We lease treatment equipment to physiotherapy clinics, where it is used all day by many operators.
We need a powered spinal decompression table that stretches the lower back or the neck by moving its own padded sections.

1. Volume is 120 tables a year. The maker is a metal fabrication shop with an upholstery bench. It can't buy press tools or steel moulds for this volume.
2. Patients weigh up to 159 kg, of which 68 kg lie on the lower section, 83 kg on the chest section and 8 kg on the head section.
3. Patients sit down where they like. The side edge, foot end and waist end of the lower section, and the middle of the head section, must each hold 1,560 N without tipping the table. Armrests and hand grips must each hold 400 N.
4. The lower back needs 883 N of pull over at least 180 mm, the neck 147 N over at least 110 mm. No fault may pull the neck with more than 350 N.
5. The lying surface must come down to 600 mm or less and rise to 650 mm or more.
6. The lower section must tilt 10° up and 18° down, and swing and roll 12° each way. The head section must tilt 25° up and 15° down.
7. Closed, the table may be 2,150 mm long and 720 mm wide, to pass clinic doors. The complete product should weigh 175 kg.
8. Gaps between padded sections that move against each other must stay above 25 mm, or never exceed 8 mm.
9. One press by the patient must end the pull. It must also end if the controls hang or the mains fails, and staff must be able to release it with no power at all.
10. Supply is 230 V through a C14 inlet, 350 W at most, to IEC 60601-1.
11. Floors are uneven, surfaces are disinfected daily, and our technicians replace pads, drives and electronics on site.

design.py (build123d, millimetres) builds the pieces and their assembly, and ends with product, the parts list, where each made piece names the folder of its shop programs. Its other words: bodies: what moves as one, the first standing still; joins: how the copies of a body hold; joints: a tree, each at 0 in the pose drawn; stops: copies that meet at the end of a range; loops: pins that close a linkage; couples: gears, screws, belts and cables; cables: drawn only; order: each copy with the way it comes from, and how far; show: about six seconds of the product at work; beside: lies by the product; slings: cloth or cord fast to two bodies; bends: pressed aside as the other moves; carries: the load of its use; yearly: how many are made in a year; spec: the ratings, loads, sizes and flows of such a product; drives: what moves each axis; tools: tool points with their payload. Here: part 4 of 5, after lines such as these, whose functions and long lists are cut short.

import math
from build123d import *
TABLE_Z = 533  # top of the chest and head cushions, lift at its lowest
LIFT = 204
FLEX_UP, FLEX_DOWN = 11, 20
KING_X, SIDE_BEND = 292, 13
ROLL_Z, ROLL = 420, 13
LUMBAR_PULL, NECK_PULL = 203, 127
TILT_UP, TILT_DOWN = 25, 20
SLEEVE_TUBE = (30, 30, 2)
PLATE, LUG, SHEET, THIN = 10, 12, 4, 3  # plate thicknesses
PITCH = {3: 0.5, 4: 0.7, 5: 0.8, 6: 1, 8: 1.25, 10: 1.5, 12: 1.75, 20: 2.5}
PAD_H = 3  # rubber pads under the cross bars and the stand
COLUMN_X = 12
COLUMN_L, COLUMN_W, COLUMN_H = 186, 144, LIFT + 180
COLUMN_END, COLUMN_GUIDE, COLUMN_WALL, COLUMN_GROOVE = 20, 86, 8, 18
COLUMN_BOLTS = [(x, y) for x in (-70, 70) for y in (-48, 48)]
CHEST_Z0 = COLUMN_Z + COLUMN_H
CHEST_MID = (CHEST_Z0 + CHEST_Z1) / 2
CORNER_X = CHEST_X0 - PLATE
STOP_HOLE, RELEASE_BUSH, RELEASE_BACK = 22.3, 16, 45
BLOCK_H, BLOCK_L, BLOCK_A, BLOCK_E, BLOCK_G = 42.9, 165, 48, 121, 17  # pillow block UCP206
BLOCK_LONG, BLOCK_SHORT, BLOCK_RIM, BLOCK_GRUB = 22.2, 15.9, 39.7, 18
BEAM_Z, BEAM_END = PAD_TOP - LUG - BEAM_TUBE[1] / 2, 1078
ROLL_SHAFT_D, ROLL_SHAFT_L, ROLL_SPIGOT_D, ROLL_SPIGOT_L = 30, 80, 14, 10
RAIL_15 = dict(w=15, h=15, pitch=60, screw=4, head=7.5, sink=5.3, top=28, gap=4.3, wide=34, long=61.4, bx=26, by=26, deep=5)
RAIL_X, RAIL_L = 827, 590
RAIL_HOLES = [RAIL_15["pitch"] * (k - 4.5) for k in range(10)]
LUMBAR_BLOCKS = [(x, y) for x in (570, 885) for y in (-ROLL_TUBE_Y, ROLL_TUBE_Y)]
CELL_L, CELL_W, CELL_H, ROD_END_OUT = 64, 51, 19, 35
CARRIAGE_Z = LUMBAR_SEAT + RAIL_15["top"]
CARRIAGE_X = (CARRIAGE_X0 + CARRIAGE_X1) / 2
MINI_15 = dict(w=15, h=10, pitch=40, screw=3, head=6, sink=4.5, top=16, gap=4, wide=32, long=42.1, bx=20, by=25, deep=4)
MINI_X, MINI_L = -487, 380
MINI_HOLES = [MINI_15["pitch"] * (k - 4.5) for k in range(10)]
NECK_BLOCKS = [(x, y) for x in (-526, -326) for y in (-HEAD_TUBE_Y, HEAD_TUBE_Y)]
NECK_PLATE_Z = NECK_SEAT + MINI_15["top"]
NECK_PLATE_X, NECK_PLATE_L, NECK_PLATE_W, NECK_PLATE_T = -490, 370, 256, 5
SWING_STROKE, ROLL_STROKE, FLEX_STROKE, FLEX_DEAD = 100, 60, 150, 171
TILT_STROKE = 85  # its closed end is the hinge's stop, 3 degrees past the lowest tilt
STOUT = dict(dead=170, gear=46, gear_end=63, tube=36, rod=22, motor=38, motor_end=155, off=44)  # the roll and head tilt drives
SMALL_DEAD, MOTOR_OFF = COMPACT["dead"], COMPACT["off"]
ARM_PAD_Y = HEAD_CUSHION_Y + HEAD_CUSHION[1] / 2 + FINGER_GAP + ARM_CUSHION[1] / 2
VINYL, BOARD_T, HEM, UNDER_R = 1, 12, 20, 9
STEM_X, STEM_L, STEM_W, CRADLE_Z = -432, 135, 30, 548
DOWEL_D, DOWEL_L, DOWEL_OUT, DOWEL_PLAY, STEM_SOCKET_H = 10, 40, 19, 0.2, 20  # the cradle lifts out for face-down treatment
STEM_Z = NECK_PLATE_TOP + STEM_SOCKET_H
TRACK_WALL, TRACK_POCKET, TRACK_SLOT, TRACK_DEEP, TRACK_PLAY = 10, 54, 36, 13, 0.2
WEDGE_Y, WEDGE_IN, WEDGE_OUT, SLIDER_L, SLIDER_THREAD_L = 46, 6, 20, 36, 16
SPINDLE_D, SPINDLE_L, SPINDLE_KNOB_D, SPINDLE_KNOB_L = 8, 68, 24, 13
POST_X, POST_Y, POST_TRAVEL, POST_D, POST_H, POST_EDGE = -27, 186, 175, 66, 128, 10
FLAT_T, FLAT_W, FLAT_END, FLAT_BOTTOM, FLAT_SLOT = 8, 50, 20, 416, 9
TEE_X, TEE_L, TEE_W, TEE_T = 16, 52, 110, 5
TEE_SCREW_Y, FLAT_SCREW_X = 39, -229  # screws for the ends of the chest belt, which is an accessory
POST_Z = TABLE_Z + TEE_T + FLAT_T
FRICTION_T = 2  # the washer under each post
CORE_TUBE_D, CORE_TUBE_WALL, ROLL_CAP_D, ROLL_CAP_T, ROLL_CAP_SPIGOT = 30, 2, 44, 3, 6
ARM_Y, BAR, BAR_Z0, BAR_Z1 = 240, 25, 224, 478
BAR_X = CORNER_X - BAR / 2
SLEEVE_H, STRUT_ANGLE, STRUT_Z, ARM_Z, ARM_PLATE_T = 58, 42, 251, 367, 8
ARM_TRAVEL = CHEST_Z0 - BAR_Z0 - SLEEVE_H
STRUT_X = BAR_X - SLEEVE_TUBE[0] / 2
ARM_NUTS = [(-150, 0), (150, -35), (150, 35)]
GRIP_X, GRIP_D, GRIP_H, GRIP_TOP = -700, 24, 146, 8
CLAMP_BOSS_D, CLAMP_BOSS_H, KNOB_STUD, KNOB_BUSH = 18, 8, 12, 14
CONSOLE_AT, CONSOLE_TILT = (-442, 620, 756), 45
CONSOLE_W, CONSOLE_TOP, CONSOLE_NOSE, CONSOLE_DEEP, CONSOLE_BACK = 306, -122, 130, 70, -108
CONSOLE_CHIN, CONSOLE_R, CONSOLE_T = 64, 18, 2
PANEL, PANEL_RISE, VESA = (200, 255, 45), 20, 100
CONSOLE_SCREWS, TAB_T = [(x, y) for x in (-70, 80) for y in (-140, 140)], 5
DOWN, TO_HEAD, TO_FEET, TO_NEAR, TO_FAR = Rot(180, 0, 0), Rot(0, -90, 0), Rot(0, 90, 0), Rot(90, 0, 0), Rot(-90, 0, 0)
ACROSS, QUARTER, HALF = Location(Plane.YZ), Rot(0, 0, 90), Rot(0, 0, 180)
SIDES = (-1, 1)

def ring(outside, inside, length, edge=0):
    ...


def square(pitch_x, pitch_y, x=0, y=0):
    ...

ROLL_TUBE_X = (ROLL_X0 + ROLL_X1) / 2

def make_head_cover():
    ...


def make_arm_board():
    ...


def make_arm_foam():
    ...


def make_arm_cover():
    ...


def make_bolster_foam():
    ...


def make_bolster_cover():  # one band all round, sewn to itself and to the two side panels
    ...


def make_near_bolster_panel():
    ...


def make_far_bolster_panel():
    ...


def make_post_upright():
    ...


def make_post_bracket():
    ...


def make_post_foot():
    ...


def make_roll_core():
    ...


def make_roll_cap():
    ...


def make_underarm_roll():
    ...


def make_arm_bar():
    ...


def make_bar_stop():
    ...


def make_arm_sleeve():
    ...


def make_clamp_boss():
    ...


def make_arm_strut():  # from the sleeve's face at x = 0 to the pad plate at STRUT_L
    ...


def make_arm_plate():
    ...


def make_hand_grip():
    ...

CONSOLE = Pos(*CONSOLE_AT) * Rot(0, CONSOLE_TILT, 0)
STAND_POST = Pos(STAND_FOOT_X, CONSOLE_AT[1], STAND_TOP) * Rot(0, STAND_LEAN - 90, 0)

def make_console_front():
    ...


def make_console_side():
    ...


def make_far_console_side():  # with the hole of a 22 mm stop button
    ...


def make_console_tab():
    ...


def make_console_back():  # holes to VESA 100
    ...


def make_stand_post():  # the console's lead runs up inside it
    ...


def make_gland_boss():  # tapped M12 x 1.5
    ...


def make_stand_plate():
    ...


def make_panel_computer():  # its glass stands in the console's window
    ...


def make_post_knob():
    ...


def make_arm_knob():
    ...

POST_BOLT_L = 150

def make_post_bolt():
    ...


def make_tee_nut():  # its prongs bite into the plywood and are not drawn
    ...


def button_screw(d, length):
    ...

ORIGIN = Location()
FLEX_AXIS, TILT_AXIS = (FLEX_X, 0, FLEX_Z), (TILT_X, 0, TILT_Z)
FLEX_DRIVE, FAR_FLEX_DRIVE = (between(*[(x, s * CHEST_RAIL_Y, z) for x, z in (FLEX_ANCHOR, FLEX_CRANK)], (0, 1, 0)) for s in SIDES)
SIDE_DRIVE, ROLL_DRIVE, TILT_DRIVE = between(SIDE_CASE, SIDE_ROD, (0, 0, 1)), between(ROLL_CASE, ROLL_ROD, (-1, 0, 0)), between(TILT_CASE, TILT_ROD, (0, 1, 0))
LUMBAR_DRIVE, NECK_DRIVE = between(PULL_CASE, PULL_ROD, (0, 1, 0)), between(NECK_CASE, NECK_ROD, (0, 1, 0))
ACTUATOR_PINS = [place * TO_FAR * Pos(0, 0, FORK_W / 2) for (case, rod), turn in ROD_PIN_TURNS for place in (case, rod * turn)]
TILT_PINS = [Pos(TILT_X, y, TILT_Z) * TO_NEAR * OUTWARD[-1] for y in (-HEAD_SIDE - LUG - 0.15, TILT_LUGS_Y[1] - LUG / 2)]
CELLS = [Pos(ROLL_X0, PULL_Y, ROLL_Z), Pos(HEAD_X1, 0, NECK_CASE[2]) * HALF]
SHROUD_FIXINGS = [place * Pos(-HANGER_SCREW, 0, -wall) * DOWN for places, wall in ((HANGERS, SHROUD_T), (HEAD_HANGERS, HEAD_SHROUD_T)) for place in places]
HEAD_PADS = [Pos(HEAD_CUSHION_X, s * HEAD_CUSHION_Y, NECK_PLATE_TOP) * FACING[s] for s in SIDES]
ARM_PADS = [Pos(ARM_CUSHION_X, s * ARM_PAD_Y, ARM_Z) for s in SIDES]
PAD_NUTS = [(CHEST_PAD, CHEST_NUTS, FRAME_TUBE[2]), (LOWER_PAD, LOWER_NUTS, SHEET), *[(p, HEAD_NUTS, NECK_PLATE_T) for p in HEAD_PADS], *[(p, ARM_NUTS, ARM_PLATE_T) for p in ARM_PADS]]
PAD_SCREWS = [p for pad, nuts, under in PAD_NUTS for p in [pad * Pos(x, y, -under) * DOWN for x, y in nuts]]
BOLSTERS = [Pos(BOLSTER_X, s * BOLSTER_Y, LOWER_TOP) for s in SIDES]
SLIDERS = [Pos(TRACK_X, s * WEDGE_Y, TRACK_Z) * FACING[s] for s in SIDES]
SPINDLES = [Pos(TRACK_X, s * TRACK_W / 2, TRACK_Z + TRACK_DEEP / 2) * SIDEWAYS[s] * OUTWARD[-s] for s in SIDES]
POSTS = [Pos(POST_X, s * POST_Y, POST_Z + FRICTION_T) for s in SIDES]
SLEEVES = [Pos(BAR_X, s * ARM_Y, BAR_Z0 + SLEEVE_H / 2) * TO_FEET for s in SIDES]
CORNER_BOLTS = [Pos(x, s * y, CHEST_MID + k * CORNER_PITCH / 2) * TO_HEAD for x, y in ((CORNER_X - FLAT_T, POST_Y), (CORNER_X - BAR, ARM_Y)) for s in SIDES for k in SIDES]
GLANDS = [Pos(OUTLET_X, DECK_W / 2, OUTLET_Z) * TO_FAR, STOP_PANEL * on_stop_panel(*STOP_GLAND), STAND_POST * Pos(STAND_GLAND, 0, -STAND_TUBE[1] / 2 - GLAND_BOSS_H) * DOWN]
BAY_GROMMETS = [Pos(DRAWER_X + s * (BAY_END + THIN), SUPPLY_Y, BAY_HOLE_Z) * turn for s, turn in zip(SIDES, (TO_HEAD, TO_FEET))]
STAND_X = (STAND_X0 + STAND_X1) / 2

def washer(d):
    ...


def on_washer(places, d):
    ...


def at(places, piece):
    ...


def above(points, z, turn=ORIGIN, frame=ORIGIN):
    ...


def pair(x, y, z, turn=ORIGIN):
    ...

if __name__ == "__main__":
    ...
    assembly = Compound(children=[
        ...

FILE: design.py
        *at(HEAD_PADS, make_head_cover()),  # Head cover
        *at(ARM_PADS, make_arm_board()),  # Arm board
        *at(ARM_PADS, make_arm_foam()),  # Arm foam
        *at(ARM_PADS, make_arm_cover()),  # Arm cover
        *at([p for pad, nuts, under in PAD_NUTS for p in above(nuts, BOARD_T, frame=pad)], make_tee_nut()),  # Tee nut
        *at(PAD_SCREWS[:-2 * len(ARM_NUTS)], button_screw(6, 16)),  # Cushion screw
        *at(PAD_SCREWS[-2 * len(ARM_NUTS):], button_screw(6, 20)),  # Arm pad screw
        *at(BOLSTERS, make_bolster_foam()),  # Bolster foam
        *at(BOLSTERS, make_bolster_cover()),  # Bolster cover
        *at(BOLSTERS, make_near_bolster_panel()),  # Near bolster panel
        *at(BOLSTERS, make_far_bolster_panel()),  # Far bolster panel
        # underarm posts
        *at(pair(CORNER_X - FLAT_T, POST_Y, CHEST_MID, ACROSS), make_post_upright()),  # Post upright
        *at(pair(0, POST_Y, POST_Z - FLAT_T), make_post_bracket()),  # Post bracket
        *at(pair(TEE_X, POST_Y, TABLE_Z), make_post_foot()),  # Post foot
        *at([Pos(x, s * POST_Y + y, z) for s in SIDES for x, y, z in ((FLAT_SCREW_X, 0, POST_Z), *[(TEE_X, k * TEE_SCREW_Y, TABLE_Z + TEE_T) for k in SIDES])], button_screw(4, 5)),  # Belt screw
        *at(CORNER_BOLTS, washer(6)),  # Corner washer
        *at(on_washer(CORNER_BOLTS[:4], 6), button_screw(6, 16)),  # Bracket screw
        *at([post * Pos(0, 0, -FRICTION_T - FLAT_T) * DOWN for post in POSTS], make_post_bolt()),  # Post bolt
        *at([post * DOWN for post in POSTS], ring(ROLL_CAP_D, 8.5, FRICTION_T)),  # Friction washer
        *at([post * end for post in POSTS for end in (ORIGIN, Pos(0, 0, POST_H) * DOWN)], make_roll_cap()),  # Roll cap
        *at([post * Pos(0, 0, ROLL_CAP_T) for post in POSTS], make_roll_core()),  # Roll core
        *at([post * Pos(0, 0, ROLL_CAP_T) for post in POSTS], make_underarm_roll()),  # Underarm roll
        *at([post * Pos(0, 0, POST_H) for post in POSTS], make_post_knob()),  # Post knob
        # armrests
        *at(pair(BAR_X, ARM_Y, BAR_Z0), make_arm_bar()),  # Arm bar
        *at(on_washer(CORNER_BOLTS[4:], 6), button_screw(6, 35)),  # Bar screw
        *at(pair(BAR_X, ARM_Y, BAR_Z0 - THIN), make_bar_stop()),  # Bar stop
        *at(pair(BAR_X, ARM_Y, BAR_Z0 - THIN, DOWN), button_screw(6, 16)),  # Bar stop screw
        *at(SLEEVES, make_arm_sleeve()),  # Arm sleeve
        *at([sleeve * Pos(0, 0, SLEEVE_TUBE[1] / 2) for sleeve in SLEEVES], make_clamp_boss()),  # Clamp boss
        *at([sleeve * Pos(0, 0, BAR / 2 + KNOB_STUD) for sleeve in SLEEVES], make_arm_knob()),  # Arm knob
        *at(pair(STRUT_X, ARM_Y, STRUT_Z, HALF * Rot(0, -STRUT_ANGLE, 0)), make_arm_strut()),  # Arm strut
        *at(pair(0, ARM_PAD_Y, ARM_Z - ARM_PLATE_T), make_arm_plate()),  # Arm plate
        *at(pair(GRIP_X, ARM_PAD_Y, ARM_Z), make_hand_grip()),  # Hand grip
        *at(pair(GRIP_X, ARM_PAD_Y, ARM_Z - ARM_PLATE_T, DOWN), button_screw(8, 20)),  # Grip screw with thread lock
        # console
        Pos(STAND_X, CONSOLE_AT[1], PAD_H) * make_stand_plate(),  # Stand plate-1
        STAND_POST * make_stand_post(),  # Stand post-1
        GLANDS[2] * DOWN * make_gland_boss(),  # Gland boss-1
        CONSOLE * make_console_back(),  # Console back-1
        CONSOLE * make_console_front(),  # Console front-1
        CONSOLE * Pos(0, (THIN - CONSOLE_W) / 2, 0) * TO_NEAR * make_console_side(),  # Console side-1
        CONSOLE * Pos(0, (CONSOLE_W - THIN) / 2, 0) * TO_NEAR * make_far_console_side(),  # Far console side-1
        *at(above(CONSOLE_SCREWS, THIN - CONSOLE_DEEP, frame=CONSOLE), make_console_tab()),  # Console tab
        *at(above(CONSOLE_SCREWS, -CONSOLE_DEEP, DOWN, CONSOLE), button_screw(5, 10)),  # Console screw
        CONSOLE * make_panel_computer(),  # Panel computer-1
        *at(above(square(VESA, VESA), THIN - CONSOLE_DEEP, frame=CONSOLE), ring(8, 4.3, PANEL_RISE)),  # Panel spacer
        *at(above(square(VESA, VESA), -CONSOLE_DEEP, DOWN, CONSOLE), button_screw(4, 30)),  # Panel screw
    ])


# ======================================================================== product


def n(name, *numbers):
    return [f"{name}-{k}" for k in numbers or (1,)]


def span(name, first, last):
    return n(name, *range(first, last + 1))


def ones(*names):
    return [f"{name}-1" for name in names]


def made(material, finish, *names, **words):
    return {name: {"folder": name.lower().replace(" ", "_"), "material": material, "finish": finish, **words} for name in names}


def stock(designation, *names, **words):
    return {name: {"bought": designation, **words} for name in names}


def unit(designation, material, finish, grams, *threads):
    return {"bought": designation, "material": material, "finish": finish, "grams": grams, **({"threads": list(threads)} if threads else {})}


def thread(d, start, end, male=False, pitch=None):
    return {"male": male, "d": d, "pitch": pitch or PITCH[d], "from": list(start), "to": list(end)}


def tapped(d, points, z0, z1):
    return [thread(d, (x, y, z0), (x, y, z1)) for x, y in points]


def joined(how, main, *others):
    return [[other, main, how] for other in others]


def paired(how, these, those):
    return [[a, b, how] for a, b in zip(these, those, strict=True)]


def way(place, x=0, y=0, z=1):
    return [round(v, 4) for v in (place * Pos(x, y, z)).position - place.position]


def put(copies, come_from=None, travel=30, **words):
    return {"put": copies, **({"from": list(come_from), "travel": travel} if come_from else {}), **words}


def each(copies, places, travel, *along):
    """One step for each copy, which comes along its own z, or along the way given in its own frame."""
    return [put([copy], way(place, *along), travel) for copy, place in zip(copies, places, strict=True)]


def both(near, far, travel=30):
    return [put(near, NEAR, travel), put(far, FAR, travel)]


def group(name, *steps):
    return {"group": name, "steps": list(steps)}


UP, UNDER, HEADWARD, FOOTWARD, NEAR, FAR = (0, 0, 1), (0, 0, -1), (-1, 0, 0), (1, 0, 0), (0, -1, 0), (0, 1, 0)
STEEL, BLACK, ORANGE, SOFT_BLACK = "mild steel S235", "#1c1c1d paint", "#ec8d50 plastic", "#19191a plastic"
STRONG = "structural steel S355"
# Held loads, with the whole patient sitting: on the foot end 2090 N m at the column (2440 with the carriage right out) and 7.9 kN in each flexion actuator;
# on the middle of the head section 4.4 kN in the tilt actuator
COLUMN = "heavy telescopic lifting column, linear actuator with worm gear motor 24 V 4.4 A, 6000 N, 2450 N m of working bending load, 4 mm/s, stroke 204, closed length 384, self-locking, with end switches, potentiometer and cable way"
DRIVE_UNIT = "electric linear actuator 24 V {} A, {} N, {} mm/s, stroke {}, self-locking, with {}adjustable end switches and potentiometer"
FLEX_UNIT = DRIVE_UNIT.format(5, 12000, 2.5, FLEX_STROKE, "motor on the left or right, safety nut, 18 kN static rating, ")
ROLL_UNIT = DRIVE_UNIT.format(3, 6000, 3.5, ROLL_STROKE, "safety nut, ")
TILT_UNIT = DRIVE_UNIT.format(3, 6000, 3.5, TILT_STROKE, "safety nut, 12 kN static rating, mechanical end stops, ")
SWING_UNIT = DRIVE_UNIT.format(2.5, 2500, 6, SWING_STROKE, "")
QUICK_RELEASE = "damped one-way quick release by Bowden cable (the rod can only go in), "
LUMBAR_UNIT = DRIVE_UNIT.format(2.5, 1500, 6, LUMBAR_PULL, QUICK_RELEASE)
NECK_UNIT = DRIVE_UNIT.format(1, 250, 6, NECK_PULL, QUICK_RELEASE)
PILLOW, TAPER = "cast pillow block bearing UCP206 for a 30 shaft, sealed", "tapered roller bearing 30206, 30 x 62 x 17.25, greased"
RAIL_UNIT = "profile rail and carriage 15, standard, 590 long, 11.4 kN"
MINI_UNIT = "profile rail and carriage miniature 15, standard, 380 long, 4.61 kN"
CELL_THREADS = (thread(10, (0, 0, 0), (16, 0, 0)), thread(10, (CELL_L, 0, 0), (CELL_L - 16, 0, 0)))

PIECES = {
    **made(STEEL, BLACK, "Cross bar", "Tube cap", "Stiffener", "Near skirt", "Far skirt", "Deck", "Column seat", "Foot boss", "Bay wall",
           "Chest rail", "Cross tube", "Column plate", "Corner plate", "Hinge lug", "Floating lug", "Anchor lug", "Tilt lug", "Tilt anchor", "Stop panel", "Clip pad", "Flap bar",
           "Cheek bridge", "Link web", "Yoke post", "Upper king plate", "Lower king plate", "Yoke lug",
           "Kingpin housing", "Beam end plate", "Beam lug", "Head block pad", "Foot block pad", "Roll lug",
           "Head hub", "Foot hub", "Head end plate", "Foot end plate", "Roll tube", "Roll anchor", "Shroud hanger", "Flap strip",
           "Head tube", "Head cross tube", "Head bulkhead", "Head ear", "Head lug", "Head hanger",
           "Post upright", "Post bracket", "Post foot", "Bar stop", "Clamp boss", "Stand plate", "Stand post", "Gland boss",
           "Console back", "Console front", "Console side", "Far console side", "Console tab", "Lumbar carriage", "Lumbar lug", "Belt anchor", "Neck carriage", "Neck lug"),
    **made(STRONG, BLACK, "Drop link", "Torque tube", "Swing beam", "Arm sleeve", "Arm strut", "Arm plate"),
    **made("galvanised steel DX51D", "zinc steel", "Electronics tray"),
    **made("aluminium 5052-H32", BLACK, "Mains drawer", "Slide cover"),
    **made(STEEL, "zinc steel", "Dust washer", "Roll core"),
    **made("alloy steel 42CrMo4", "zinc steel", "Flexion pin"),
    **made("steel C45", "zinc steel", "Tilt pin", "Long tilt pin", "Actuator pin", "Kingpin", "Kingpin sleeve"),
    **made("steel C45", "bright steel", "Flexion shaft", "Roll shaft"),
    **made("aluminium 6061-T6", "aluminium", "Arm bar"),
    **made("aluminium 6061-T6", "#1c1c1d aluminium", "Cradle socket", "Cradle stem", "Cradle plate", "Wedge track", "Wedge core", "Hand grip", "Roll cap"),
    **made(STEEL, "blackened steel", "Wedge spindle", threads=[thread(SPINDLE_D, (0, 0, -SPINDLE_L), (0, 0, -TRACK_WALL - 5), True)]),
    **made("acetal (POM)", SOFT_BLACK, "Wedge slider", threads=[thread(SPINDLE_D, (0, SLIDER_L / 2, TRACK_DEEP / 2), (0, SLIDER_L / 2 - SLIDER_THREAD_L, TRACK_DEEP / 2))]),
    **made("ABS", SOFT_BLACK, "Lower shroud", "Head shroud"),
    **made("plywood", "plywood", "Chest board", "Lower board", "Head board", "Arm board"),
    **made("foam", "#d8d2c0 plastic", "Chest foam", "Lower foam", "Head foam", "Arm foam", "Bolster foam"),
    **made("foam", SOFT_BLACK, "Cradle pad", "Neck wedge", "Underarm roll"),
    **made("leather", ORANGE, "Chest cover", "Lower cover", "Head cover", "Arm cover"),
    **made("leather", SOFT_BLACK, "Bolster cover", "Near bolster panel", "Far bolster panel"),
    **made("silicone", ORANGE, "Gap flap", flexible=True),
    **made("FR4", "#1d6b3a plastic", "Controller board"),
    "Column case": unit(COLUMN, "aluminium and steel", "aluminium", 16000, *tapped(10, COLUMN_BOLTS, 0, COLUMN_END - 1)),
    "Column ram": unit(COLUMN, "aluminium and steel", "aluminium", 11000, *tapped(10, COLUMN_BOLTS, COLUMN_H, COLUMN_H - COLUMN_END + 1)),
    **dict.fromkeys(("Flexion actuator case", "Far flexion actuator case"), unit(FLEX_UNIT, "PA6-GF30", "#a9abad plastic", 2900)),
    "Flexion actuator rod": unit(FLEX_UNIT, "stainless steel", "chrome", 600),
    "Roll actuator case": unit(ROLL_UNIT, "aluminium and zinc", "dark grey paint", 1500),
    "Roll actuator rod": unit(ROLL_UNIT, "stainless steel", "chrome", 350),
    "Tilt actuator case": unit(TILT_UNIT, "aluminium and zinc", "dark grey paint", 1550),
    "Tilt actuator rod": unit(TILT_UNIT, "stainless steel", "chrome", 380),
    "Swing actuator case": unit(SWING_UNIT, "aluminium and zinc", "dark grey paint", 950),
    "Swing actuator rod": unit(SWING_UNIT, "stainless steel", "chrome", 250),
    "Lumbar actuator case": unit(LUMBAR_UNIT, "aluminium and zinc", "dark grey paint", 1100),
    "Lumbar actuator rod": unit(LUMBAR_UNIT, "stainless steel", "chrome", 400),
    "Neck actuator case": unit(NECK_UNIT, "aluminium and zinc", "dark grey paint", 950),
    "Neck actuator rod": unit(NECK_UNIT, "stainless steel", "chrome", 280),
    "Lumbar load cell": unit("S-type load cell 200 kg, 2 mV/V, M10", "alloy steel", "nickel", 400, *CELL_THREADS),
    "Neck load cell": unit("S-type load cell 50 kg, 2 mV/V, M10", "alloy steel", "nickel", 400, *CELL_THREADS),
    "Rod end": unit("male rod end bearing M10, bore 10, ball 14 wide", "steel", "zinc steel", 56, thread(10, (0, 0, -48), (0, 0, -19), True)),
    "Lumbar rail": unit(RAIL_UNIT, "bearing steel", "ground steel", 850),
    "Lumbar block": unit(RAIL_UNIT, "bearing steel", "ground steel", 180, *tapped(4, square(RAIL_15["bx"], RAIL_15["by"]), RAIL_15["top"], RAIL_15["top"] - RAIL_15["deep"])),
    "Neck rail": unit(MINI_UNIT, "bearing steel", "ground steel", 400),
    "Neck block": unit(MINI_UNIT, "bearing steel", "ground steel", 60, *tapped(3, square(MINI_15["bx"], MINI_15["by"]), MINI_15["top"], MINI_15["top"] - MINI_15["deep"])),
    "Pillow block housing": unit(PILLOW, "cast iron", "dark grey paint", 1160),
    "Pillow block ring": unit(PILLOW, "bearing steel 100Cr6", "bright steel", 140, *tapped(6, [(BLOCK_GRUB, 0)], BLOCK_H + BLOCK_RIM / 2, BLOCK_H + ROLL_SHAFT_D / 2)),
    "Taper bearing cup": unit(TAPER, "bearing steel 100Cr6", "ground steel", 76),
    "Taper bearing cone": unit(TAPER, "bearing steel 100Cr6", "ground steel", 154),
    "Flexion bush": unit("flanged composite bush 20 x 23 x 11.5, flange 30", "mild steel strip with sintered bronze and PTFE lining", "tin-plated steel", 11),
    "Tilt bush": unit("flanged composite bush 16 x 18 x 12, flange 24", "mild steel strip with sintered bronze and PTFE lining", "tin-plated steel", 6),
    "Power supply": unit("medical power supply 230 V to 24 V 14.6 A 350 W, IEC 60601-1, 2 MOPP, for type BF applied parts, earth leakage under 0.2 mA, "
                         "conduction-cooled, 127 x 76 x 35, with overload and overheat cut-out", "aluminium", "aluminium", 450),
    "Battery backup": unit("DC backup unit 24 V 15 A with sealed lead-acid battery 24 V 1.2 Ah, charger, fuse and mains-good contact; it switches off 5 minutes after the mains", "ABS V0", "dark grey paint", 1500),
    "Mains inlet": unit("medical IEC 60320 C14 inlet with two-pole switch and two fuses T4 A H, one in each lead, 250 V 10 A", "PA6", SOFT_BLACK, 40),
    "Earth terminal": unit("ring lug for M5, crimped on two wires of 1.5 mm2", "copper", "tin", 1),
    "Emergency stop button": unit("emergency stop button 22 mm, twist release, normally closed, 24 V 3 A", "PA6", "#c81e1e plastic", 60, thread(22, (0, 0, 0), (0, 0, -13), True, 1.5)),
    "Stop button nut": unit("thin panel nut M22x1.5, hexagon 27, 3 thick, brass", "brass", "nickel", 7, thread(22, (0, 0, 0), (0, 0, 3), pitch=1.5)),
    "Release handle": unit("pull handle for two Bowden cables, spring return, panel bush M16x1.5", "PA6 and brass", "#c81e1e plastic", 90, thread(RELEASE_BUSH, (0, 0, 0), (0, 0, -10), True, 1.5)),
    "Release nut": unit("thin panel nut M16x1.5, hexagon 19, 2.8 thick, brass", "brass", "nickel", 2.7, thread(RELEASE_BUSH, (0, 0, 0), (0, 0, 2.8), pitch=1.5)),
    "Gland nut": unit("thin panel nut M12x1.5, hexagon 15, 2.8 thick, brass", "brass", "nickel", 2.3, thread(12, (0, 0, 0), (0, 0, 2.8), pitch=1.5)),
    "Patient stop switch": unit("hand-held stop switch on a coiled cord of 1.5 m, normally closed, 24 V 1 A", "ABS", SOFT_BLACK, 40),  # the cord is drawn as a plain loop
    "Inclinometer": unit("inclinometer sensor 24 V, RS-485, 0.1 degree", "aluminium", BLACK, 45),
    "Panel computer": unit("open-frame panel computer, 10.4 inch touchscreen, 24 V 20 W, RS-485, VESA 100", "steel and glass", "#eef1f4 plastic", 1900,
                           *tapped(4, square(VESA, VESA), -CONSOLE_T - PANEL[2], 9 - CONSOLE_T - PANEL[2])),
    "Post knob": unit("star knob 46, tapped M8", "PA6", SOFT_BLACK, 25, thread(8, (0, 0, 0), (0, 0, KNOB_BUSH))),
    "Arm knob": unit("star knob 42 with stud M8 x 12", "PA6", SOFT_BLACK, 25, thread(8, (0, 0, 0), (0, 0, -KNOB_STUD), True)),
    "Post bolt": unit("carriage bolt DIN 603 M8 x 150", "steel", "blackened steel", 64, thread(8, (0, 0, 28 - POST_BOLT_L), (0, 0, -POST_BOLT_L), True)),
    "Friction washer": unit("friction washer 44 x 8.5 x 2, nitrile rubber 80 Shore A", "rubber NBR", "black rubber", 4),
    "Levelling foot": unit("levelling foot, base 40, stud M10 x 40 with hexagon socket, 300 kg", "steel and PA6", SOFT_BLACK, 38, thread(10, (0, 0, 14), (0, 0, 54), True)),
    "Tee nut": unit("pronged tee nut M6, 9 high", "mild steel", "zinc steel", 3.8, thread(6, (0, 0, -7.7), (0, 0, 1.3))),
    "Head tube plug": unit("tube plug 30 x 30, ribbed", "LDPE", SOFT_BLACK, 5),
    "Grommet": {**unit("push-in rubber grommet with a tapered lip, hole 20, bore 15, wall 3", "rubber", "black rubber", 2), "flexible": True},
    "Supply lead clip": unit("nylon P-clip 8 mm, 10 wide, M4, black", "PA6", "black plastic", 0.75),
    "Roll lead clip": unit("nylon P-clip 6 mm, 10 wide, M4, black", "PA6", "black plastic", 0.65),
    "Head bundle clip": unit("nylon P-clip 13 mm, 12 wide, M5, black", "PA6", "black plastic", 1.4),
    "Lower bundle clip": unit("nylon P-clip 16 mm, 12 wide, M5, black", "PA6", "black plastic", 1.6),
    "Lead bush": unit("split nylon cable bush, barbed, hole 22, bore 18, 10 long", "PA6", "black plastic", 2),  # its slit and barbs are not drawn
    "Tray spacer": unit("round spacer M5 x 15, bore 5.3, outside 10, aluminium", "aluminium", "aluminium", 2.3),
    **dict.fromkeys(("Panel spacer", "Cover spacer"), unit("round spacer M4 x 20, bore 4.3, outside 8, aluminium", "aluminium", "aluminium", 1.9)),
    "Shaft washer": unit("large washer ISO7093 M8, 24 x 2", "steel", "blackened steel", 6),
    "Shroud washer": unit("large washer ISO7093 M4, 12 x 1", "steel", "blackened steel", 0.8),
    "Pillow block washer": unit("thick washer DIN 7349 M12, 30 x 6", "steel", "zinc steel", 27),
    **stock("ISO4762 M12x35", "Pillow block bolt"),
    **stock("ISO4762 M10x30", "Column bolt"), **stock("ISO4762 M10x25", "Load cell bolt"), **stock("ISO4035 M10", "Rod end nut"),
    **stock("ISO7040 M20", "Kingpin nut"), **stock("ISO7089 M20", "Kingpin washer"),
    **stock("ISO7380 M8x16", "Shaft screw with thread lock", finish="blackened steel"), **stock("ISO7380 M8x20", "Grip screw with thread lock", finish="blackened steel"),
    **stock("ISO7380 M6x16", "Cushion screw", "Bracket screw", "Bar stop screw", finish="blackened steel"), **stock("ISO7380 M6x20", "Arm pad screw", finish="blackened steel"),
    **stock("ISO7380 M6x35", "Bar screw"), **stock("ISO7089 M6", "Corner washer"),
    **stock("ISO7380 M5x10", "Bundle clip screw", "Console screw", finish="blackened steel"),
    **stock("ISO7380 M5x16", "Earth stud"), **stock("ISO4032 M5", "Earth nut"), **stock("ISO7380 M5x25", "Tray screw"),
    **stock("ISO7380 M3x6", "Supply screw"), **stock("ISO7380 M4x8", "Drawer screw", "Shroud screw", "Clip screw", "Flap screw", finish="blackened steel"),
    **stock("ISO7380 M4x12", "Track screw"), **stock("ISO7380 M4x30", "Panel screw"), **stock("ISO7380 M3x8", "Inlet screw", "Board screw", "Sensor screw"),
    **stock("ISO4762 M4x16", "Lumbar rail screw"), **stock("ISO4762 M4x20", "Core screw"), **stock("ISO4762 M3x10", "Neck rail screw"),
    **stock("ISO10642 M5x16", "Stem screw"), **stock("ISO10642 M4x8", "Lumbar block screw"), **stock("ISO10642 M3x8", "Neck block screw"),
    **stock("ISO10642 M4x16", "Cover screw", finish="blackened steel"), **stock("ISO10642 M4x30", "Cover spacer screw", finish="blackened steel"),
    **stock("ISO7380 M4x5", "Belt screw", finish="blackened steel"), **stock("ISO2338 10x40", "Cradle dowel"),
    **stock("ISO4026 M8x10", "Hub set screw"), **stock("ISO4026 M6x6", "Ring set screw"),
    **stock("DIN6799 12", "Tilt pin clip"), **stock("DIN6799 9", "Flexion pin clip"), **stock("DIN6799 8", "Actuator pin clip"), **stock("DIN6799 6", "Spindle clip"),
    **stock("STANDOFF M3x8", "Standoff"), **stock("GLAND M12", "Cable gland", finish=SOFT_BLACK), **stock("FOOT 30x3", "Rubber pad"),
}


def pin(*numbers):
    return n("Actuator pin", *numbers) + n("Actuator pin clip", *numbers)


CUSHIONS = {"chest": ("Chest", 1, 1, 4), "lower": ("Lower", 1, 5, 10), "near head": ("Head", 1, 11, 12), "far head": ("Head", 2, 13, 14),
            "near arm": ("Arm", 1, 15, 17), "far arm": ("Arm", 2, 18, 20)}  # kind, copy, first and last tee nut
SIDE_NAMES = {1: "near", 2: "far"}


def cushion_screws(name):
    kind, k, first, last = CUSHIONS[name]
    before = CUSHIONS["far head"][3]
    return span("Arm pad screw", first - before, last - before) if kind == "Arm" else span("Cushion screw", first, last)


def cushion(name):
    kind, k, first, last = CUSHIONS[name]
    return [f"{kind} {layer}-{k}" for layer in ("board", "foam", "cover")] + span("Tee nut", first, last) + cushion_screws(name)


def of_side(k, *names):
    return [f"{name}-{k}" for name in names]


# Each pin is free to turn in both of its eyes, and is listed with one of them
BODIES = {
    "base": ones("Deck"),
    "chest": [*ones("Column ram", "Column plate", "Tilt anchor", "Stop panel", "Emergency stop button", "Stop button nut", "Patient stop switch", "Electronics tray", "Controller board", "Gap flap"),
              *n("Flexion pin", 1, 3), *n("Flexion pin clip", 1, 3), *span("Anchor lug", 1, 4),
              *ones("Hinge lug", "Floating lug", "Tilt pin", "Long tilt pin", "Release handle", "Release nut", "Flap bar", "Flap strip"), *span("Flap screw", 1, 4), *span("Flexion bush", 1, 3), *span("Belt screw", 1, 6),
              *span("Column bolt", 5, 8), *n("Tube cap", 5, 6), *span("Cross tube", 1, 3), "Cable gland-2", "Gland nut-2", *span("Tray spacer", 1, 4), *span("Tray screw", 1, 4), *span("Standoff", 1, 6), *span("Board screw", 1, 6),
              *span("Corner washer", 1, 8), *span("Bracket screw", 1, 4), *span("Bar screw", 1, 4), *cushion("chest"), *ones("Head bundle clip", "Lower bundle clip", "Clip pad"), *n("Bundle clip screw", 1, 2),
              *[c for k in SIDE_NAMES for c in of_side(k, "Chest rail", "Corner plate", "Tilt lug", "Post upright", "Post bracket", "Post foot", "Arm bar", "Bar stop", "Bar stop screw", "Tilt pin clip")]],
    "yoke": [*ones("Torque tube", "Upper king plate", "Lower king plate", "Yoke lug", "Flexion shaft", "Kingpin", "Kingpin sleeve", "Kingpin washer", "Kingpin nut", "Dust washer"),
             *n("Flexion pin", 2, 4), *n("Flexion pin clip", 2, 4), *span("Drop link", 1, 4),
             *[c for k in SIDE_NAMES for c in of_side(k, "Link web", "Cheek bridge", "Yoke post", "Shaft washer", "Shaft screw with thread lock", "Taper bearing cone")]],
    "swing beam": [*ones("Kingpin housing", "Swing beam", "Beam end plate", "Beam lug", "Head block pad", "Foot block pad", "Roll lug"), *n("Taper bearing cup", 1, 2), *n("Pillow block housing", 1, 2),
                   *span("Pillow block washer", 1, 4), *span("Pillow block bolt", 1, 4)],
    "roll frame": [*ones("Head end plate", "Foot end plate", "Head hub", "Foot hub", "Roll anchor", "Lower shroud", "Inclinometer", "Slide cover", "Lumbar load cell", "Load cell bolt", "Rod end nut", "Rod end"),
                   *[c for k in SIDE_NAMES for c in of_side(k, "Roll tube", "Roll shaft", "Pillow block ring", "Ring set screw", "Hub set screw", "Sensor screw", "Lumbar rail", "Cover spacer", "Cover spacer screw")],
                   *span("Shroud hanger", 1, 4), *span("Shroud washer", 1, 4), *span("Shroud screw", 1, 4), *span("Cover screw", 1, 4), *span("Lumbar rail screw", 1, 20),
                   *span("Roll lead clip", 1, 3), *span("Clip screw", 2, 4), *span("Lead bush", 1, 3)],
    "lumbar carriage": [*ones("Lumbar carriage", "Lumbar lug", "Belt anchor"), *span("Lumbar block", 1, 4), *span("Lumbar block screw", 1, 16), *cushion("lower"),
                        *[c for k in SIDE_NAMES for c in of_side(k, "Bolster foam", "Bolster cover", "Near bolster panel", "Far bolster panel")]],
    "head frame": [*ones("Head bulkhead", "Head cross tube", "Head lug", "Head shroud", "Neck load cell"), *of_side(2, "Inclinometer", "Load cell bolt", "Rod end nut", "Rod end"), *n("Sensor screw", 3, 4),
                   *[c for k in SIDE_NAMES for c in of_side(k, "Head tube", "Head ear", "Tilt bush", "Neck rail")],
                   *span("Head tube plug", 1, 4), *span("Head hanger", 1, 4), *span("Shroud washer", 5, 8), *span("Shroud screw", 5, 8), *span("Neck rail screw", 1, 20), *n("Lead bush", 4, 5)],
    "neck carriage": [*ones("Neck carriage", "Neck lug", "Cradle socket"), *span("Neck block", 1, 4), *span("Neck block screw", 1, 16), *n("Stem screw", 1, 2), *cushion("near head"), *cushion("far head")],
    "cradle": [*ones("Cradle stem", "Cradle plate", "Cradle pad", "Wedge track"), *n("Cradle dowel", 1, 2), *n("Stem screw", 3, 4), *span("Track screw", 1, 4)],
    "flexion case": ones("Flexion actuator case"),
    "flexion rod": ones("Flexion actuator rod"),
    "far flexion case": ones("Far flexion actuator case"),
    "far flexion rod": n("Flexion actuator rod", 2),
    "side bend case": ones("Swing actuator case") + pin(1),
    "side bend rod": ones("Swing actuator rod") + pin(2),
    "roll case": ones("Roll actuator case") + pin(3),
    "roll rod": ones("Roll actuator rod") + pin(4),
    "head tilt case": ones("Tilt actuator case") + pin(5),
    "head tilt rod": ones("Tilt actuator rod") + pin(6),
    "lumbar pull case": ones("Lumbar actuator case") + pin(7),
    "lumbar pull rod": ones("Lumbar actuator rod") + pin(8),
    "neck pull case": ones("Neck actuator case") + pin(9),
    "neck pull rod": ones("Neck actuator rod") + pin(10),
    **{f"{side} armrest": of_side(k, "Arm sleeve", "Clamp boss", "Arm knob", "Arm strut", "Arm plate", "Hand grip", "Grip screw with thread lock") + cushion(f"{side} arm") for k, side in SIDE_NAMES.items()},
    **{f"{side} post": of_side(k, "Post bolt", "Friction washer", "Roll core", "Underarm roll", "Post knob") + n("Roll cap", 2 * k - 1, 2 * k) for k, side in SIDE_NAMES.items()},
    **{f"{side} wedge": of_side(k, "Wedge slider", "Wedge core", "Neck wedge") + n("Core screw", 2 * k - 1, 2 * k) for k, side in SIDE_NAMES.items()},
    **{f"{side} spindle": of_side(k, "Wedge spindle", "Spindle clip") for k, side in SIDE_NAMES.items()},
}

JOINS = [
    *joined("weld", "Deck-1", *n("Stiffener", 1, 2), *ones("Near skirt", "Far skirt")), *paired("weld", span("Foot boss", 1, 4), n("Cross bar", 1, 1, 2, 2)),
    *[j for bar in n("Cross bar", 1, 2) for j in joined("weld", bar, *n("Stiffener", 1, 2), *ones("Near skirt", "Far skirt"))],
    *joined("weld", "Column seat-1", *n("Stiffener", 1, 2)),
    *paired("weld", span("Tube cap", 1, 6), n("Cross bar", 1, 1, 2, 2) + n("Chest rail", 1, 2)),
    *paired("glue", span("Rubber pad", 1, 8), n("Cross bar", 1, 1, 2, 2) + n("Stand plate", 1, 1, 1, 1)),
    *joined("snap", "Stiffener-2", *span("Grommet", 1, 4)), *paired("snap", n("Grommet", 5, 6), n("Bay wall", 1, 2)),
    *[j for wall in n("Bay wall", 1, 2) for j in joined("weld", wall, "Stiffener-2", "Far skirt-1")],
    *[j for k in SIDE_NAMES for j in joined("weld", f"Chest rail-{k}", *span("Cross tube", 1, 3), f"Corner plate-{k}", "Flap bar-1")],
    *joined("weld", "Cross tube-1", *n("Corner plate", 1, 2), *n("Tilt lug", 1, 2), "Tilt anchor-1"),
    *joined("weld", "Column plate-1", *n("Cross tube", 2, 3)), ["Clip pad-1", "Cross tube-3", "weld"],
    *paired("weld", span("Anchor lug", 1, 4), n("Chest rail", 1, 1, 2, 2)),
    *paired("weld", 2 * ones("Hinge lug", "Floating lug"), n("Chest rail", 1, 2) + n("Tube cap", 5, 6)),
    ["Stop panel-1", "Chest rail-2", "weld"], ["Patient stop switch-1", "Stop panel-1", "rests"],
    *joined("press", "Electronics tray-1", *span("Standoff", 1, 6)),  # self-clinching
    *paired("press", span("Lead bush", 1, 5), n("Head end plate", 1, 1, 1) + n("Head bulkhead", 1, 1)),
    *paired("press", span("Flexion bush", 1, 3) + n("Tilt bush", 1, 2), ones("Hinge lug", "Hinge lug", "Floating lug") + n("Head ear", 1, 2)),
    *joined("weld", "Torque tube-1", *n("Drop link", 1, 3), "Upper king plate-1", *n("Yoke post", 1, 2)),
    *[j for tie in ("Cheek bridge", "Link web") for j in paired("weld", n(tie, 1, 1, 2, 2), span("Drop link", 1, 4))],
    *joined("weld", "Lower king plate-1", *n("Yoke post", 1, 2)), ["Yoke lug-1", "Yoke post-2", "weld"],
    *joined("weld", "Swing beam-1", *ones("Kingpin housing", "Beam lug", "Head block pad", "Foot block pad", "Beam end plate")), *joined("weld", "Foot block pad-1", *ones("Roll lug", "Beam end plate")),
    *joined("press", "Kingpin housing-1", *n("Taper bearing cup", 1, 2)),
    *[j for k in SIDE_NAMES for j in joined("weld", f"Roll tube-{k}", *ones("Head end plate", "Foot end plate"), *n("Shroud hanger", k, k + 2))],
    *paired("weld", ones("Head hub", "Foot hub", "Roll anchor"), [*ones("Head end plate", "Foot end plate"), "Roll tube-2"]),
    *paired("weld", ones("Lumbar lug", "Belt anchor", "Neck lug", "Head lug"), ones("Lumbar carriage", "Lumbar carriage", "Neck carriage", "Head cross tube")),
    *[j for k in SIDE_NAMES for j in joined("weld", f"Head tube-{k}", *ones("Head bulkhead", "Head cross tube"), f"Head ear-{k}", *n("Head hanger", k, k + 2))],
    *paired("press", span("Head tube plug", 1, 4), n("Head tube", 1, 2) + n("Head cross tube", 1, 1)),
    ["Cradle pad-1", "Cradle plate-1", "glue"], *joined("press", "Cradle stem-1", *n("Cradle dowel", 1, 2)),
    # The covers are stapled to their boards as well as glued
    *[j for name in CUSHIONS for board, foam, cover, *fixings in [cushion(name)] for j in joined("glue", board, foam, cover)],
    *[[f"{a}-{k}", f"{b}-{k}", how] for k in SIDE_NAMES for a, b, how in (
        ("Bolster cover", "Bolster foam", "glue"), ("Near bolster panel", "Bolster cover", "sew"), ("Far bolster panel", "Bolster cover", "sew"),
        ("Neck wedge", "Wedge core", "overmould"), ("Underarm roll", "Roll core", "glue"), ("Post upright", "Post bracket", "weld"), ("Post foot", "Post bracket", "weld"),
        ("Clamp boss", "Arm sleeve", "weld"), ("Arm strut", "Arm sleeve", "weld"), ("Arm plate", "Arm strut", "weld"))],
    *joined("rests", "Lower cover-1", *n("Bolster cover", 1, 2)),
    *joined("weld", "Stand post-1", *ones("Stand plate", "Console back", "Gland boss")),
    *joined("weld", "Console front-1", *ones("Console side", "Far console side")), *paired("weld", span("Console tab", 1, 4), 2 * ones("Console side", "Far console side")),
]


def joint(name, kind, on, moves, place, axis, limits=None, **words):
    return {"name": name, "type": kind, "on": on, "moves": moves, "at": [round(v, 2) for v in place], "axis": list(axis), **({"range": list(limits)} if limits else {}), **words}


# axis: the body that carries the actuator's case, the body that its rod pushes, its pins, its stroke, its closed length less the stroke
ACTUATORS = {
    "flexion": ("chest", "yoke", FLEX_DRIVE, FLEX_STROKE, FLEX_DEAD),
    "far flexion": ("chest", "yoke", FAR_FLEX_DRIVE, FLEX_STROKE, FLEX_DEAD),
    "side bend": ("swing beam", "yoke", SIDE_DRIVE, SWING_STROKE, SMALL_DEAD),
    "roll": ("roll frame", "swing beam", ROLL_DRIVE, ROLL_STROKE, STOUT["dead"]),
    "head tilt": ("head frame", "chest", TILT_DRIVE, TILT_STROKE, STOUT["dead"]),
    "lumbar pull": ("roll frame", "lumbar carriage", LUMBAR_DRIVE, LUMBAR_PULL, SMALL_DEAD),
    "neck pull": ("head frame", "neck carriage", NECK_DRIVE, NECK_PULL, SMALL_DEAD),
}


def actuator_joints(axis):
    carrier, pushed, (case, rod), stroke, dead = ACTUATORS[axis]
    out = round((rod.position - case.position).length - stroke - dead, 2)
    return [joint(f"{axis} case", "hinge", carrier, f"{axis} case", case.position, way(case, 0, 1, 0)),
            joint(f"{axis} rod", "slide", f"{axis} case", f"{axis} rod", rod.position, way(case, 1, 0, 0), (-out, stroke - out))]


# The controller raises the table before the lower section tilts down. The swinging actuators' end switches are set to the ends of these ranges.
JOINTS = [
    joint("lift", "slide", "base", "chest", (COLUMN_X, 0, CHEST_Z0), UP, (0, LIFT)),
    joint("flexion", "hinge", "chest", "yoke", FLEX_AXIS, FAR, (-FLEX_UP, FLEX_DOWN), after={"lift": LIFT}),
    joint("side bend", "hinge", "yoke", "swing beam", (KING_X, 0, BEAM_Z), UP, (-SIDE_BEND, SIDE_BEND)),
    joint("roll", "hinge", "swing beam", "roll frame", (ROLL_TUBE_X, 0, ROLL_Z), FOOTWARD, (-ROLL, ROLL)),
    joint("lumbar pull", "slide", "roll frame", "lumbar carriage", (CARRIAGE_X, 0, CARRIAGE_Z), FOOTWARD, (0, LUMBAR_PULL)),
    joint("head tilt", "hinge", "chest", "head frame", TILT_AXIS, FAR, (-TILT_DOWN, TILT_UP)),
    joint("neck pull", "slide", "head frame", "neck carriage", (NECK_PLATE_X, 0, NECK_PLATE_Z), HEADWARD, (0, NECK_PULL)),
    *[j for axis in ACTUATORS for j in actuator_joints(axis)],
    joint("cradle", "slide", "neck carriage", "cradle", (STEM_X, 0, STEM_Z), UP, (0, DOWEL_OUT + 5), comes_out=True),
    *[j for (k, side), s in zip(SIDE_NAMES.items(), SIDES) for j in (
        joint(f"{side} armrest", "slide", "chest", f"{side} armrest", SLEEVES[k - 1].position, UP, (0, ARM_TRAVEL), holds_by=of_side(k, "Arm knob", "Arm bar")),
        joint(f"{side} post", "slide", "chest", f"{side} post", POSTS[k - 1].position, HEADWARD, (0, POST_TRAVEL), holds_by=of_side(k, "Friction washer", "Post bracket")),
        joint(f"{side} spindle", "hinge", "cradle", f"{side} spindle", SPINDLES[k - 1].position, (0, -s, 0), (-360 * WEDGE_IN / PITCH[SPINDLE_D], 360 * WEDGE_OUT / PITCH[SPINDLE_D])),
        joint(f"{side} wedge", "slide", "cradle", f"{side} wedge", SLIDERS[k - 1].position, (0, s, 0), (-WEDGE_IN, WEDGE_OUT)))],
]

STOPS = [
    *[{"joint": "lift", "at": end, "between": ones("Column ram", "Column case")} for end in (0, LIFT)],
    *[{"joint": "lumbar pull", "at": end, "between": ones("Lumbar actuator rod", "Lumbar actuator case")} for end in (0, LUMBAR_PULL)],
    *[{"joint": "neck pull", "at": end, "between": ones("Neck actuator rod", "Neck actuator case")} for end in (0, NECK_PULL)],
    {"joint": "cradle", "at": 0, "between": ones("Cradle stem", "Cradle socket")},
    *[{"joint": f"{side} {name}", "at": end, "between": copies} for k, side in SIDE_NAMES.items() for name, end, copies in (
        ("armrest", 0, of_side(k, "Arm sleeve", "Bar stop")), ("armrest", ARM_TRAVEL, of_side(k, "Arm sleeve", "Corner plate")),
        ("post", 0, of_side(k, "Post bolt", "Post bracket")), ("post", POST_TRAVEL, of_side(k, "Post bolt", "Post bracket")),
        ("wedge", -WEDGE_IN, [f"Wedge slider-{k}", "Wedge track-1"]), ("wedge", WEDGE_OUT, [f"Wedge slider-{k}", "Wedge track-1"]))],
]

# Torques are the actuator's force times a lever that it never falls below in the range; speeds are those at the longest. The bridges' current limits allow the peaks.
DRIVES = [
    {"joint": "lift", "by": ones("Column case", "Column ram"), "rated": 6000, "peak": 6600, "speed": 4, "brake": True},
    {"joint": "flexion", "by": ones("Flexion actuator case", "Flexion actuator rod"), "rated": 2430, "peak": 2670, "speed": 1.1, "brake": True},  # the near and the far actuator together: 2 x 12 kN on a lever of 101
    {"joint": "side bend", "by": of_side(1, "Swing actuator case", "Swing actuator rod"), "rated": 260, "peak": 285, "speed": 2.9, "brake": True},
    {"joint": "roll", "by": ones("Roll actuator case", "Roll actuator rod"), "rated": 545, "peak": 600, "speed": 1.8, "brake": True},
    {"joint": "lumbar pull", "by": ones("Lumbar actuator case", "Lumbar actuator rod"), "rated": 1500, "peak": 1650, "speed": 6, "brake": True},
    {"joint": "head tilt", "by": ones("Tilt actuator case", "Tilt actuator rod"), "rated": 430, "peak": 475, "speed": 2.2, "brake": True},
    {"joint": "neck pull", "by": ones("Neck actuator case", "Neck actuator rod"), "rated": 250, "peak": 275, "speed": 6, "brake": True},
]


def upholster(name):
    board, foam, cover = cushion(name)[:3]
    return group(f"{name} cushion", put([board]), put(span("Tee nut", *CUSHIONS[name][2:]), UP, 12), put([foam], UP, 50), put([cover], UP, 60))


def fit_cushion(name):
    return [upholster(name), put([f"@{name} cushion"], UP, 60), put(cushion_screws(name), UNDER, 200)]


def pin_up(*numbers):
    places = [ACTUATOR_PINS[k - 1] for k in numbers]
    return each(n("Actuator pin", *numbers), places, 36) + each(n("Actuator pin clip", *numbers), places, 16, -1, 0, 0)


def fit_earth(k):
    return [put(n("Earth stud", k), FAR), *[put(copy, NEAR, 14) for copy in (n("Earth nut", 2 * k - 1), n("Earth terminal", k), n("Earth nut", 2 * k))]]


def fit_cell(k, cell):
    along = way(CELLS[k - 1], 1, 0, 0)
    return [group(f"{cell} with rod end", put(n("Rod end", k)), put(n("Rod end nut", k), [-v for v in along], 20), put(ones(cell), [-v for v in along], 16)),
            put([f"@{cell} with rod end"], along, 20), put(n("Load cell bolt", k), [-v for v in along], 27)]

def fit_rails(kind, holes, middle, blocks, size):
    """The blocks are run aside for the screws that lie under them."""
    hidden = [k for k, x in enumerate(holes) if any(abs(middle + x - b) < (size["long"] + size["head"]) / 2 for b, y in blocks)]
    screws = [[f"{kind} rail screw-{2 * k + side}" for k in range(len(holes)) if (k in hidden) == under for side in SIDE_NAMES] for under in (False, True)]
    aside = {copy: [math.copysign(90, middle), 0, 0] for copy in span(f"{kind} block", 1, 4)}
    return [*[put([f"{kind} rail-{k}", *n(f"{kind} block", k, k + 2)], UP) for k in SIDE_NAMES], put(screws[0], UP, 25), put(screws[1], UP, 25, aside=aside)]


ORDER = [
    put(ones("Deck")), put(n("Stiffener", 1, 2), UNDER, 70), put(ones("Column seat"), UNDER, 70),
    *both(ones("Near skirt"), ones("Far skirt")), put(n("Cross bar", 1), HEADWARD), put(n("Cross bar", 2), FOOTWARD), put(n("Foot boss", 1, 2), HEADWARD), put(n("Foot boss", 3, 4), FOOTWARD), *both(n("Tube cap", 1, 3), n("Tube cap", 2, 4)),
    put(n("Bay wall", 1, 2), UNDER, 70), *each(n("Grommet", 5, 6), BAY_GROMMETS, 10),
    put(span("Levelling foot", 1, 4), UNDER, 55), put(span("Rubber pad", 1, 4), UNDER), *both(n("Grommet", 1, 3), n("Grommet", 2, 4), 10),
    put(ones("Cable gland"), FAR), put(ones("Gland nut"), NEAR, 10), *fit_earth(1),
    group("drawer", put(ones("Mains drawer")), *fit_earth(2), put(ones("Mains inlet"), FAR), put(n("Inlet screw", 1, 2), FAR),
          put(ones("Power supply", "Battery backup"), UP), put(span("Supply screw", 1, 8), UP), put(ones("Supply lead clip"), UP), put(ones("Clip screw"), UP)),
    put(["@drawer"], FAR, 100), put(span("Drawer screw", 1, 3), FAR),
    put(ones("Column case", "Column ram"), UP, 60), put(span("Column bolt", 1, 4), UNDER, 70),
    group("chest frame", put(span("Cross tube", 1, 3)), put(ones("Column plate"), UNDER), *both(n("Chest rail", 1), n("Chest rail", 2)), put(n("Tube cap", 5, 6), FOOTWARD),
          put(n("Corner plate", 1, 2) + n("Tilt lug", 1, 2), HEADWARD, 50), put(ones("Hinge lug", "Floating lug", "Tilt anchor", "Clip pad") + span("Anchor lug", 1, 4), UNDER, 70),
          put(ones("Flap bar"), UP), put(ones("Stop panel"), FAR), *both(n("Flexion bush", 1), n("Flexion bush", 2, 3))),
    put(["@chest frame"], UP), put(span("Column bolt", 5, 8), UP, 70),
    group("yoke", put(ones("Torque tube")), *both(n("Drop link", 1), n("Drop link", 3)), *both(*[of_side(k, "Cheek bridge", "Link web") for k in SIDE_NAMES]), *both(n("Drop link", 2), n("Drop link", 4)),
          put(n("Yoke post", 1, 2), UNDER), put(ones("Lower king plate"), UNDER), put(ones("Upper king plate", "Yoke lug"), FOOTWARD)),
    put(["@yoke"], UNDER, 50), put(ones("Flexion shaft"), NEAR, 500), *both(n("Shaft washer", 1), n("Shaft washer", 2)), *both(n("Shaft screw with thread lock", 1), n("Shaft screw with thread lock", 2)),
    put(ones("Flexion actuator case", "Flexion actuator rod"), UNDER, 80), put(n("Flexion pin", 1, 2), NEAR, 55), put(n("Flexion pin clip", 1, 2), UNDER, 20),
    group("roll frame", put(n("Roll tube", 1, 2)), put(ones("Head end plate"), HEADWARD), put(ones("Foot end plate"), FOOTWARD), put(ones("Head hub"), HEADWARD), put(ones("Foot hub"), FOOTWARD),
          put(n("Shroud hanger", 1, 3), NEAR), put(n("Shroud hanger", 2, 4) + ones("Roll anchor"), FAR, 50), *fit_rails("Lumbar", RAIL_HOLES, RAIL_X, LUMBAR_BLOCKS, RAIL_15),
          *fit_cell(1, "Lumbar load cell"), put(n("Inclinometer", 1), UNDER), put(n("Sensor screw", 1, 2), UNDER), put(span("Roll lead clip", 1, 3), NEAR), put(span("Clip screw", 2, 4), NEAR),
          put(span("Lead bush", 1, 3), HEADWARD, 12), put(n("Roll shaft", 1), FOOTWARD, 40), put(n("Roll shaft", 2), HEADWARD, 50), put(n("Hub set screw", 1, 2), UP),
          put(of_side(1, "Pillow block housing", "Pillow block ring"), FOOTWARD, 60), put(of_side(2, "Pillow block housing", "Pillow block ring"), HEADWARD, 50)),
    group("lower section", put(ones("Swing beam")), put(ones("Kingpin housing"), HEADWARD), put(ones("Beam end plate"), FOOTWARD), put(ones("Head block pad", "Foot block pad"), UP), put(ones("Beam lug"), FAR), put(ones("Roll lug"), UNDER),
          put(n("Taper bearing cup", 1), UNDER), put(of_side(2, "Taper bearing cup", "Taper bearing cone"), UP), put(ones("Dust washer"), UP),
          put(["@roll frame"], UP, 160), put(span("Pillow block washer", 1, 4), UP), put(span("Pillow block bolt", 1, 4), UP, 40), put(n("Ring set screw", 1, 2), UP)),
    put(["@lower section"], path=[[0, 0, -1.5], [100, 0, 0]]), put(ones("Kingpin"), UP, 155),
    put(n("Taper bearing cone", 1), UNDER, 70), put(ones("Kingpin sleeve"), UNDER, 50), put(ones("Kingpin washer"), UNDER, 40), put(ones("Kingpin nut"), UNDER, 35),
    put(of_side(1, "Swing actuator case", "Swing actuator rod"), path=[[0, 28, 0], [0, 0, -130]]), *pin_up(1, 2), put(ones("Roll actuator case", "Roll actuator rod"), UNDER, 60), *pin_up(3, 4),
    group("lumbar carriage", put(ones("Lumbar carriage")), put(ones("Lumbar lug", "Belt anchor"), UNDER)),
    put(ones("Lumbar actuator case", "Lumbar actuator rod"), UP, 50), *pin_up(7),
    put(ones("Gap flap"), UP, 80), put(ones("Flap strip"), UP), put(span("Flap screw", 1, 4), UP),
    put(n("Cover spacer", 1, 2), UP), put(ones("Slide cover"), UP), put(span("Cover screw", 1, 4) + n("Cover spacer screw", 1, 2), UP, 35),
    put(["@lumbar carriage"], UP, 70), put(span("Lumbar block screw", 1, 16), UP),
    put(n("Actuator pin", 8), path=[[0, 70, 0], [0, 0, 80]]), put(n("Actuator pin clip", 8), UNDER, 160), *fit_cushion("lower"),
    put(ones("Lower shroud"), FOOTWARD, 900), put(span("Shroud washer", 1, 4), UNDER), put(span("Shroud screw", 1, 4), UNDER),
    *[group(f"{side} wedge", put(n("Wedge core", k)), put(n("Neck wedge", k), UP, 70)) for k, side in SIDE_NAMES.items()],
    group("cradle", put(ones("Wedge track")), put(n("Wedge slider", 1, 2), UNDER), put(["@near wedge"], UP), put(["@far wedge"], UP), put(span("Core screw", 1, 4), UNDER),
          *both(n("Wedge spindle", 1), n("Wedge spindle", 2), 70), put(n("Spindle clip", 1, 2), UNDER, 15), put(ones("Cradle plate"), UNDER), put(span("Track screw", 1, 4), UNDER),
          put(ones("Cradle stem"), UNDER), put(n("Stem screw", 3, 4), UP), put(n("Cradle dowel", 1, 2), UNDER), put(ones("Cradle pad"), UP)),
    group("neck carriage", put(ones("Neck carriage")), put(ones("Neck lug"), UNDER), put(ones("Cradle socket"), UP), put(n("Stem screw", 1, 2), UNDER)),
    group("head section", put(n("Head tube", 1, 2)), put(ones("Head bulkhead"), FOOTWARD), put(ones("Head cross tube"), UNDER), put(ones("Head lug"), FOOTWARD),
          *both(["Head ear-1", *n("Head hanger", 1, 3)], ["Head ear-2", *n("Head hanger", 2, 4)], 40), *both(n("Head tube plug", 3), n("Head tube plug", 4)), put(n("Head tube plug", 1, 2), HEADWARD),
          *both(n("Tilt bush", 2), n("Tilt bush", 1), 15), *fit_rails("Neck", MINI_HOLES, MINI_X, NECK_BLOCKS, MINI_15), *fit_cell(2, "Neck load cell"),
          put(n("Lead bush", 4, 5), FOOTWARD, 12), put(n("Inclinometer", 2), UNDER), put(n("Sensor screw", 3, 4), UNDER), put(ones("Neck actuator case", "Neck actuator rod"), UP, 50), *pin_up(9),
          put(["@neck carriage"], UP, 40), put(span("Neck block screw", 1, 16), UP), *pin_up(10), *fit_cushion("near head"), *fit_cushion("far head")),
    put(["@head section"], HEADWARD, 50), put(ones("Tilt pin", "Long tilt pin"), NEAR, 36), *each(n("Tilt pin clip", 1, 2), TILT_PINS, 25, -1, 0, 0),
    put(ones("Tilt actuator case", "Tilt actuator rod"), UNDER, 60), *pin_up(5, 6), put(["@cradle"], UP, 70),
    put(ones("Head shroud"), HEADWARD, 420), *each(span("Shroud washer", 5, 8), SHROUD_FIXINGS[4:], 10), *each(span("Shroud screw", 5, 8), SHROUD_FIXINGS[4:], 15),
    group("tray", put(ones("Electronics tray")), put(span("Standoff", 1, 6), UNDER, 10)),
    put(span("Tray spacer", 1, 4), UP), put(["@tray"], UP, 50), put(span("Tray screw", 1, 4), UP, 50), put(ones("Controller board"), UP, 50), put(span("Board screw", 1, 6), UP, 40),
    *[put([copy], path=[[0, 0, -25], [0, 250, 0]]) for copy in ("Head bundle clip-1", "Bundle clip screw-1")], put(ones("Lower bundle clip"), UNDER), put(n("Bundle clip screw", 2), UNDER),
    put(["Far flexion actuator case-1", "Flexion actuator rod-2"], UNDER, 80), put(n("Flexion pin", 3, 4), FAR, 55), put(n("Flexion pin clip", 3, 4), UNDER, 20),
    put(["Emergency stop button-1", "Cable gland-2", "Release handle-1"], FAR, 50), put(["Gland nut-2", "Release nut-1"], NEAR, 45),
    put(ones("Stop button nut"), path=[[0, -46, 0], [-70, 0, 0]]), put(ones("Patient stop switch"), UP, 80), *fit_cushion("chest"),
    *[step for k, side in SIDE_NAMES.items() for step in (
        group(f"{side} post", put(n("Post bracket", k)), put(of_side(k, "Post upright", "Post foot"), UNDER), put(span("Belt screw", 3 * k - 2, 3 * k), UP),
              put(n("Post bolt", k), UNDER, 165), put(n("Friction washer", k), UP, 160), put(n("Roll cap", 2 * k - 1), UP, 160), put(n("Roll core", k), UP, 160),
              put(n("Underarm roll", k), UP, 160), put(n("Roll cap", 2 * k), UP), put(n("Post knob", k), UP)), put([f"@{side} post"], UP, 130))],
    put(span("Corner washer", 1, 4), HEADWARD, 10), put(span("Bracket screw", 1, 4), HEADWARD, 20),
    put(n("Arm bar", 1, 2), HEADWARD), put(span("Corner washer", 5, 8), HEADWARD), put(span("Bar screw", 1, 4), HEADWARD, 40),
    *[step for k, side in SIDE_NAMES.items() for step in (
        group(f"{side} armrest", put(n("Arm sleeve", k)), put(n("Clamp boss", k), FOOTWARD), put(n("Arm strut", k), HEADWARD), put(n("Arm plate", k), UP), put(n("Hand grip", k), UP),
              put(n("Grip screw with thread lock", k), UNDER), *fit_cushion(f"{side} arm")), put([f"@{side} armrest"], UNDER, 65))],
    put(n("Arm knob", 1, 2), FOOTWARD, 15), put(n("Bar stop", 1, 2), UNDER), put(n("Bar stop screw", 1, 2), UNDER),
    *[step for k, side in SIDE_NAMES.items() for step in (
        group(f"{side} bolster", put(n("Bolster foam", k)), put(n("Bolster cover", k), FAR, 250), *both(n("Near bolster panel", k), n("Far bolster panel", k))), put([f"@{side} bolster"], UP))],
    group("hood", put(ones("Console front")), *both(ones("Console side"), ones("Far console side")), put(span("Console tab", 1, 4), way(CONSOLE, 0, 0, -1)),
          put(n("Emergency stop button", 2), FAR, 50), put(n("Stop button nut", 2), NEAR, 50)),
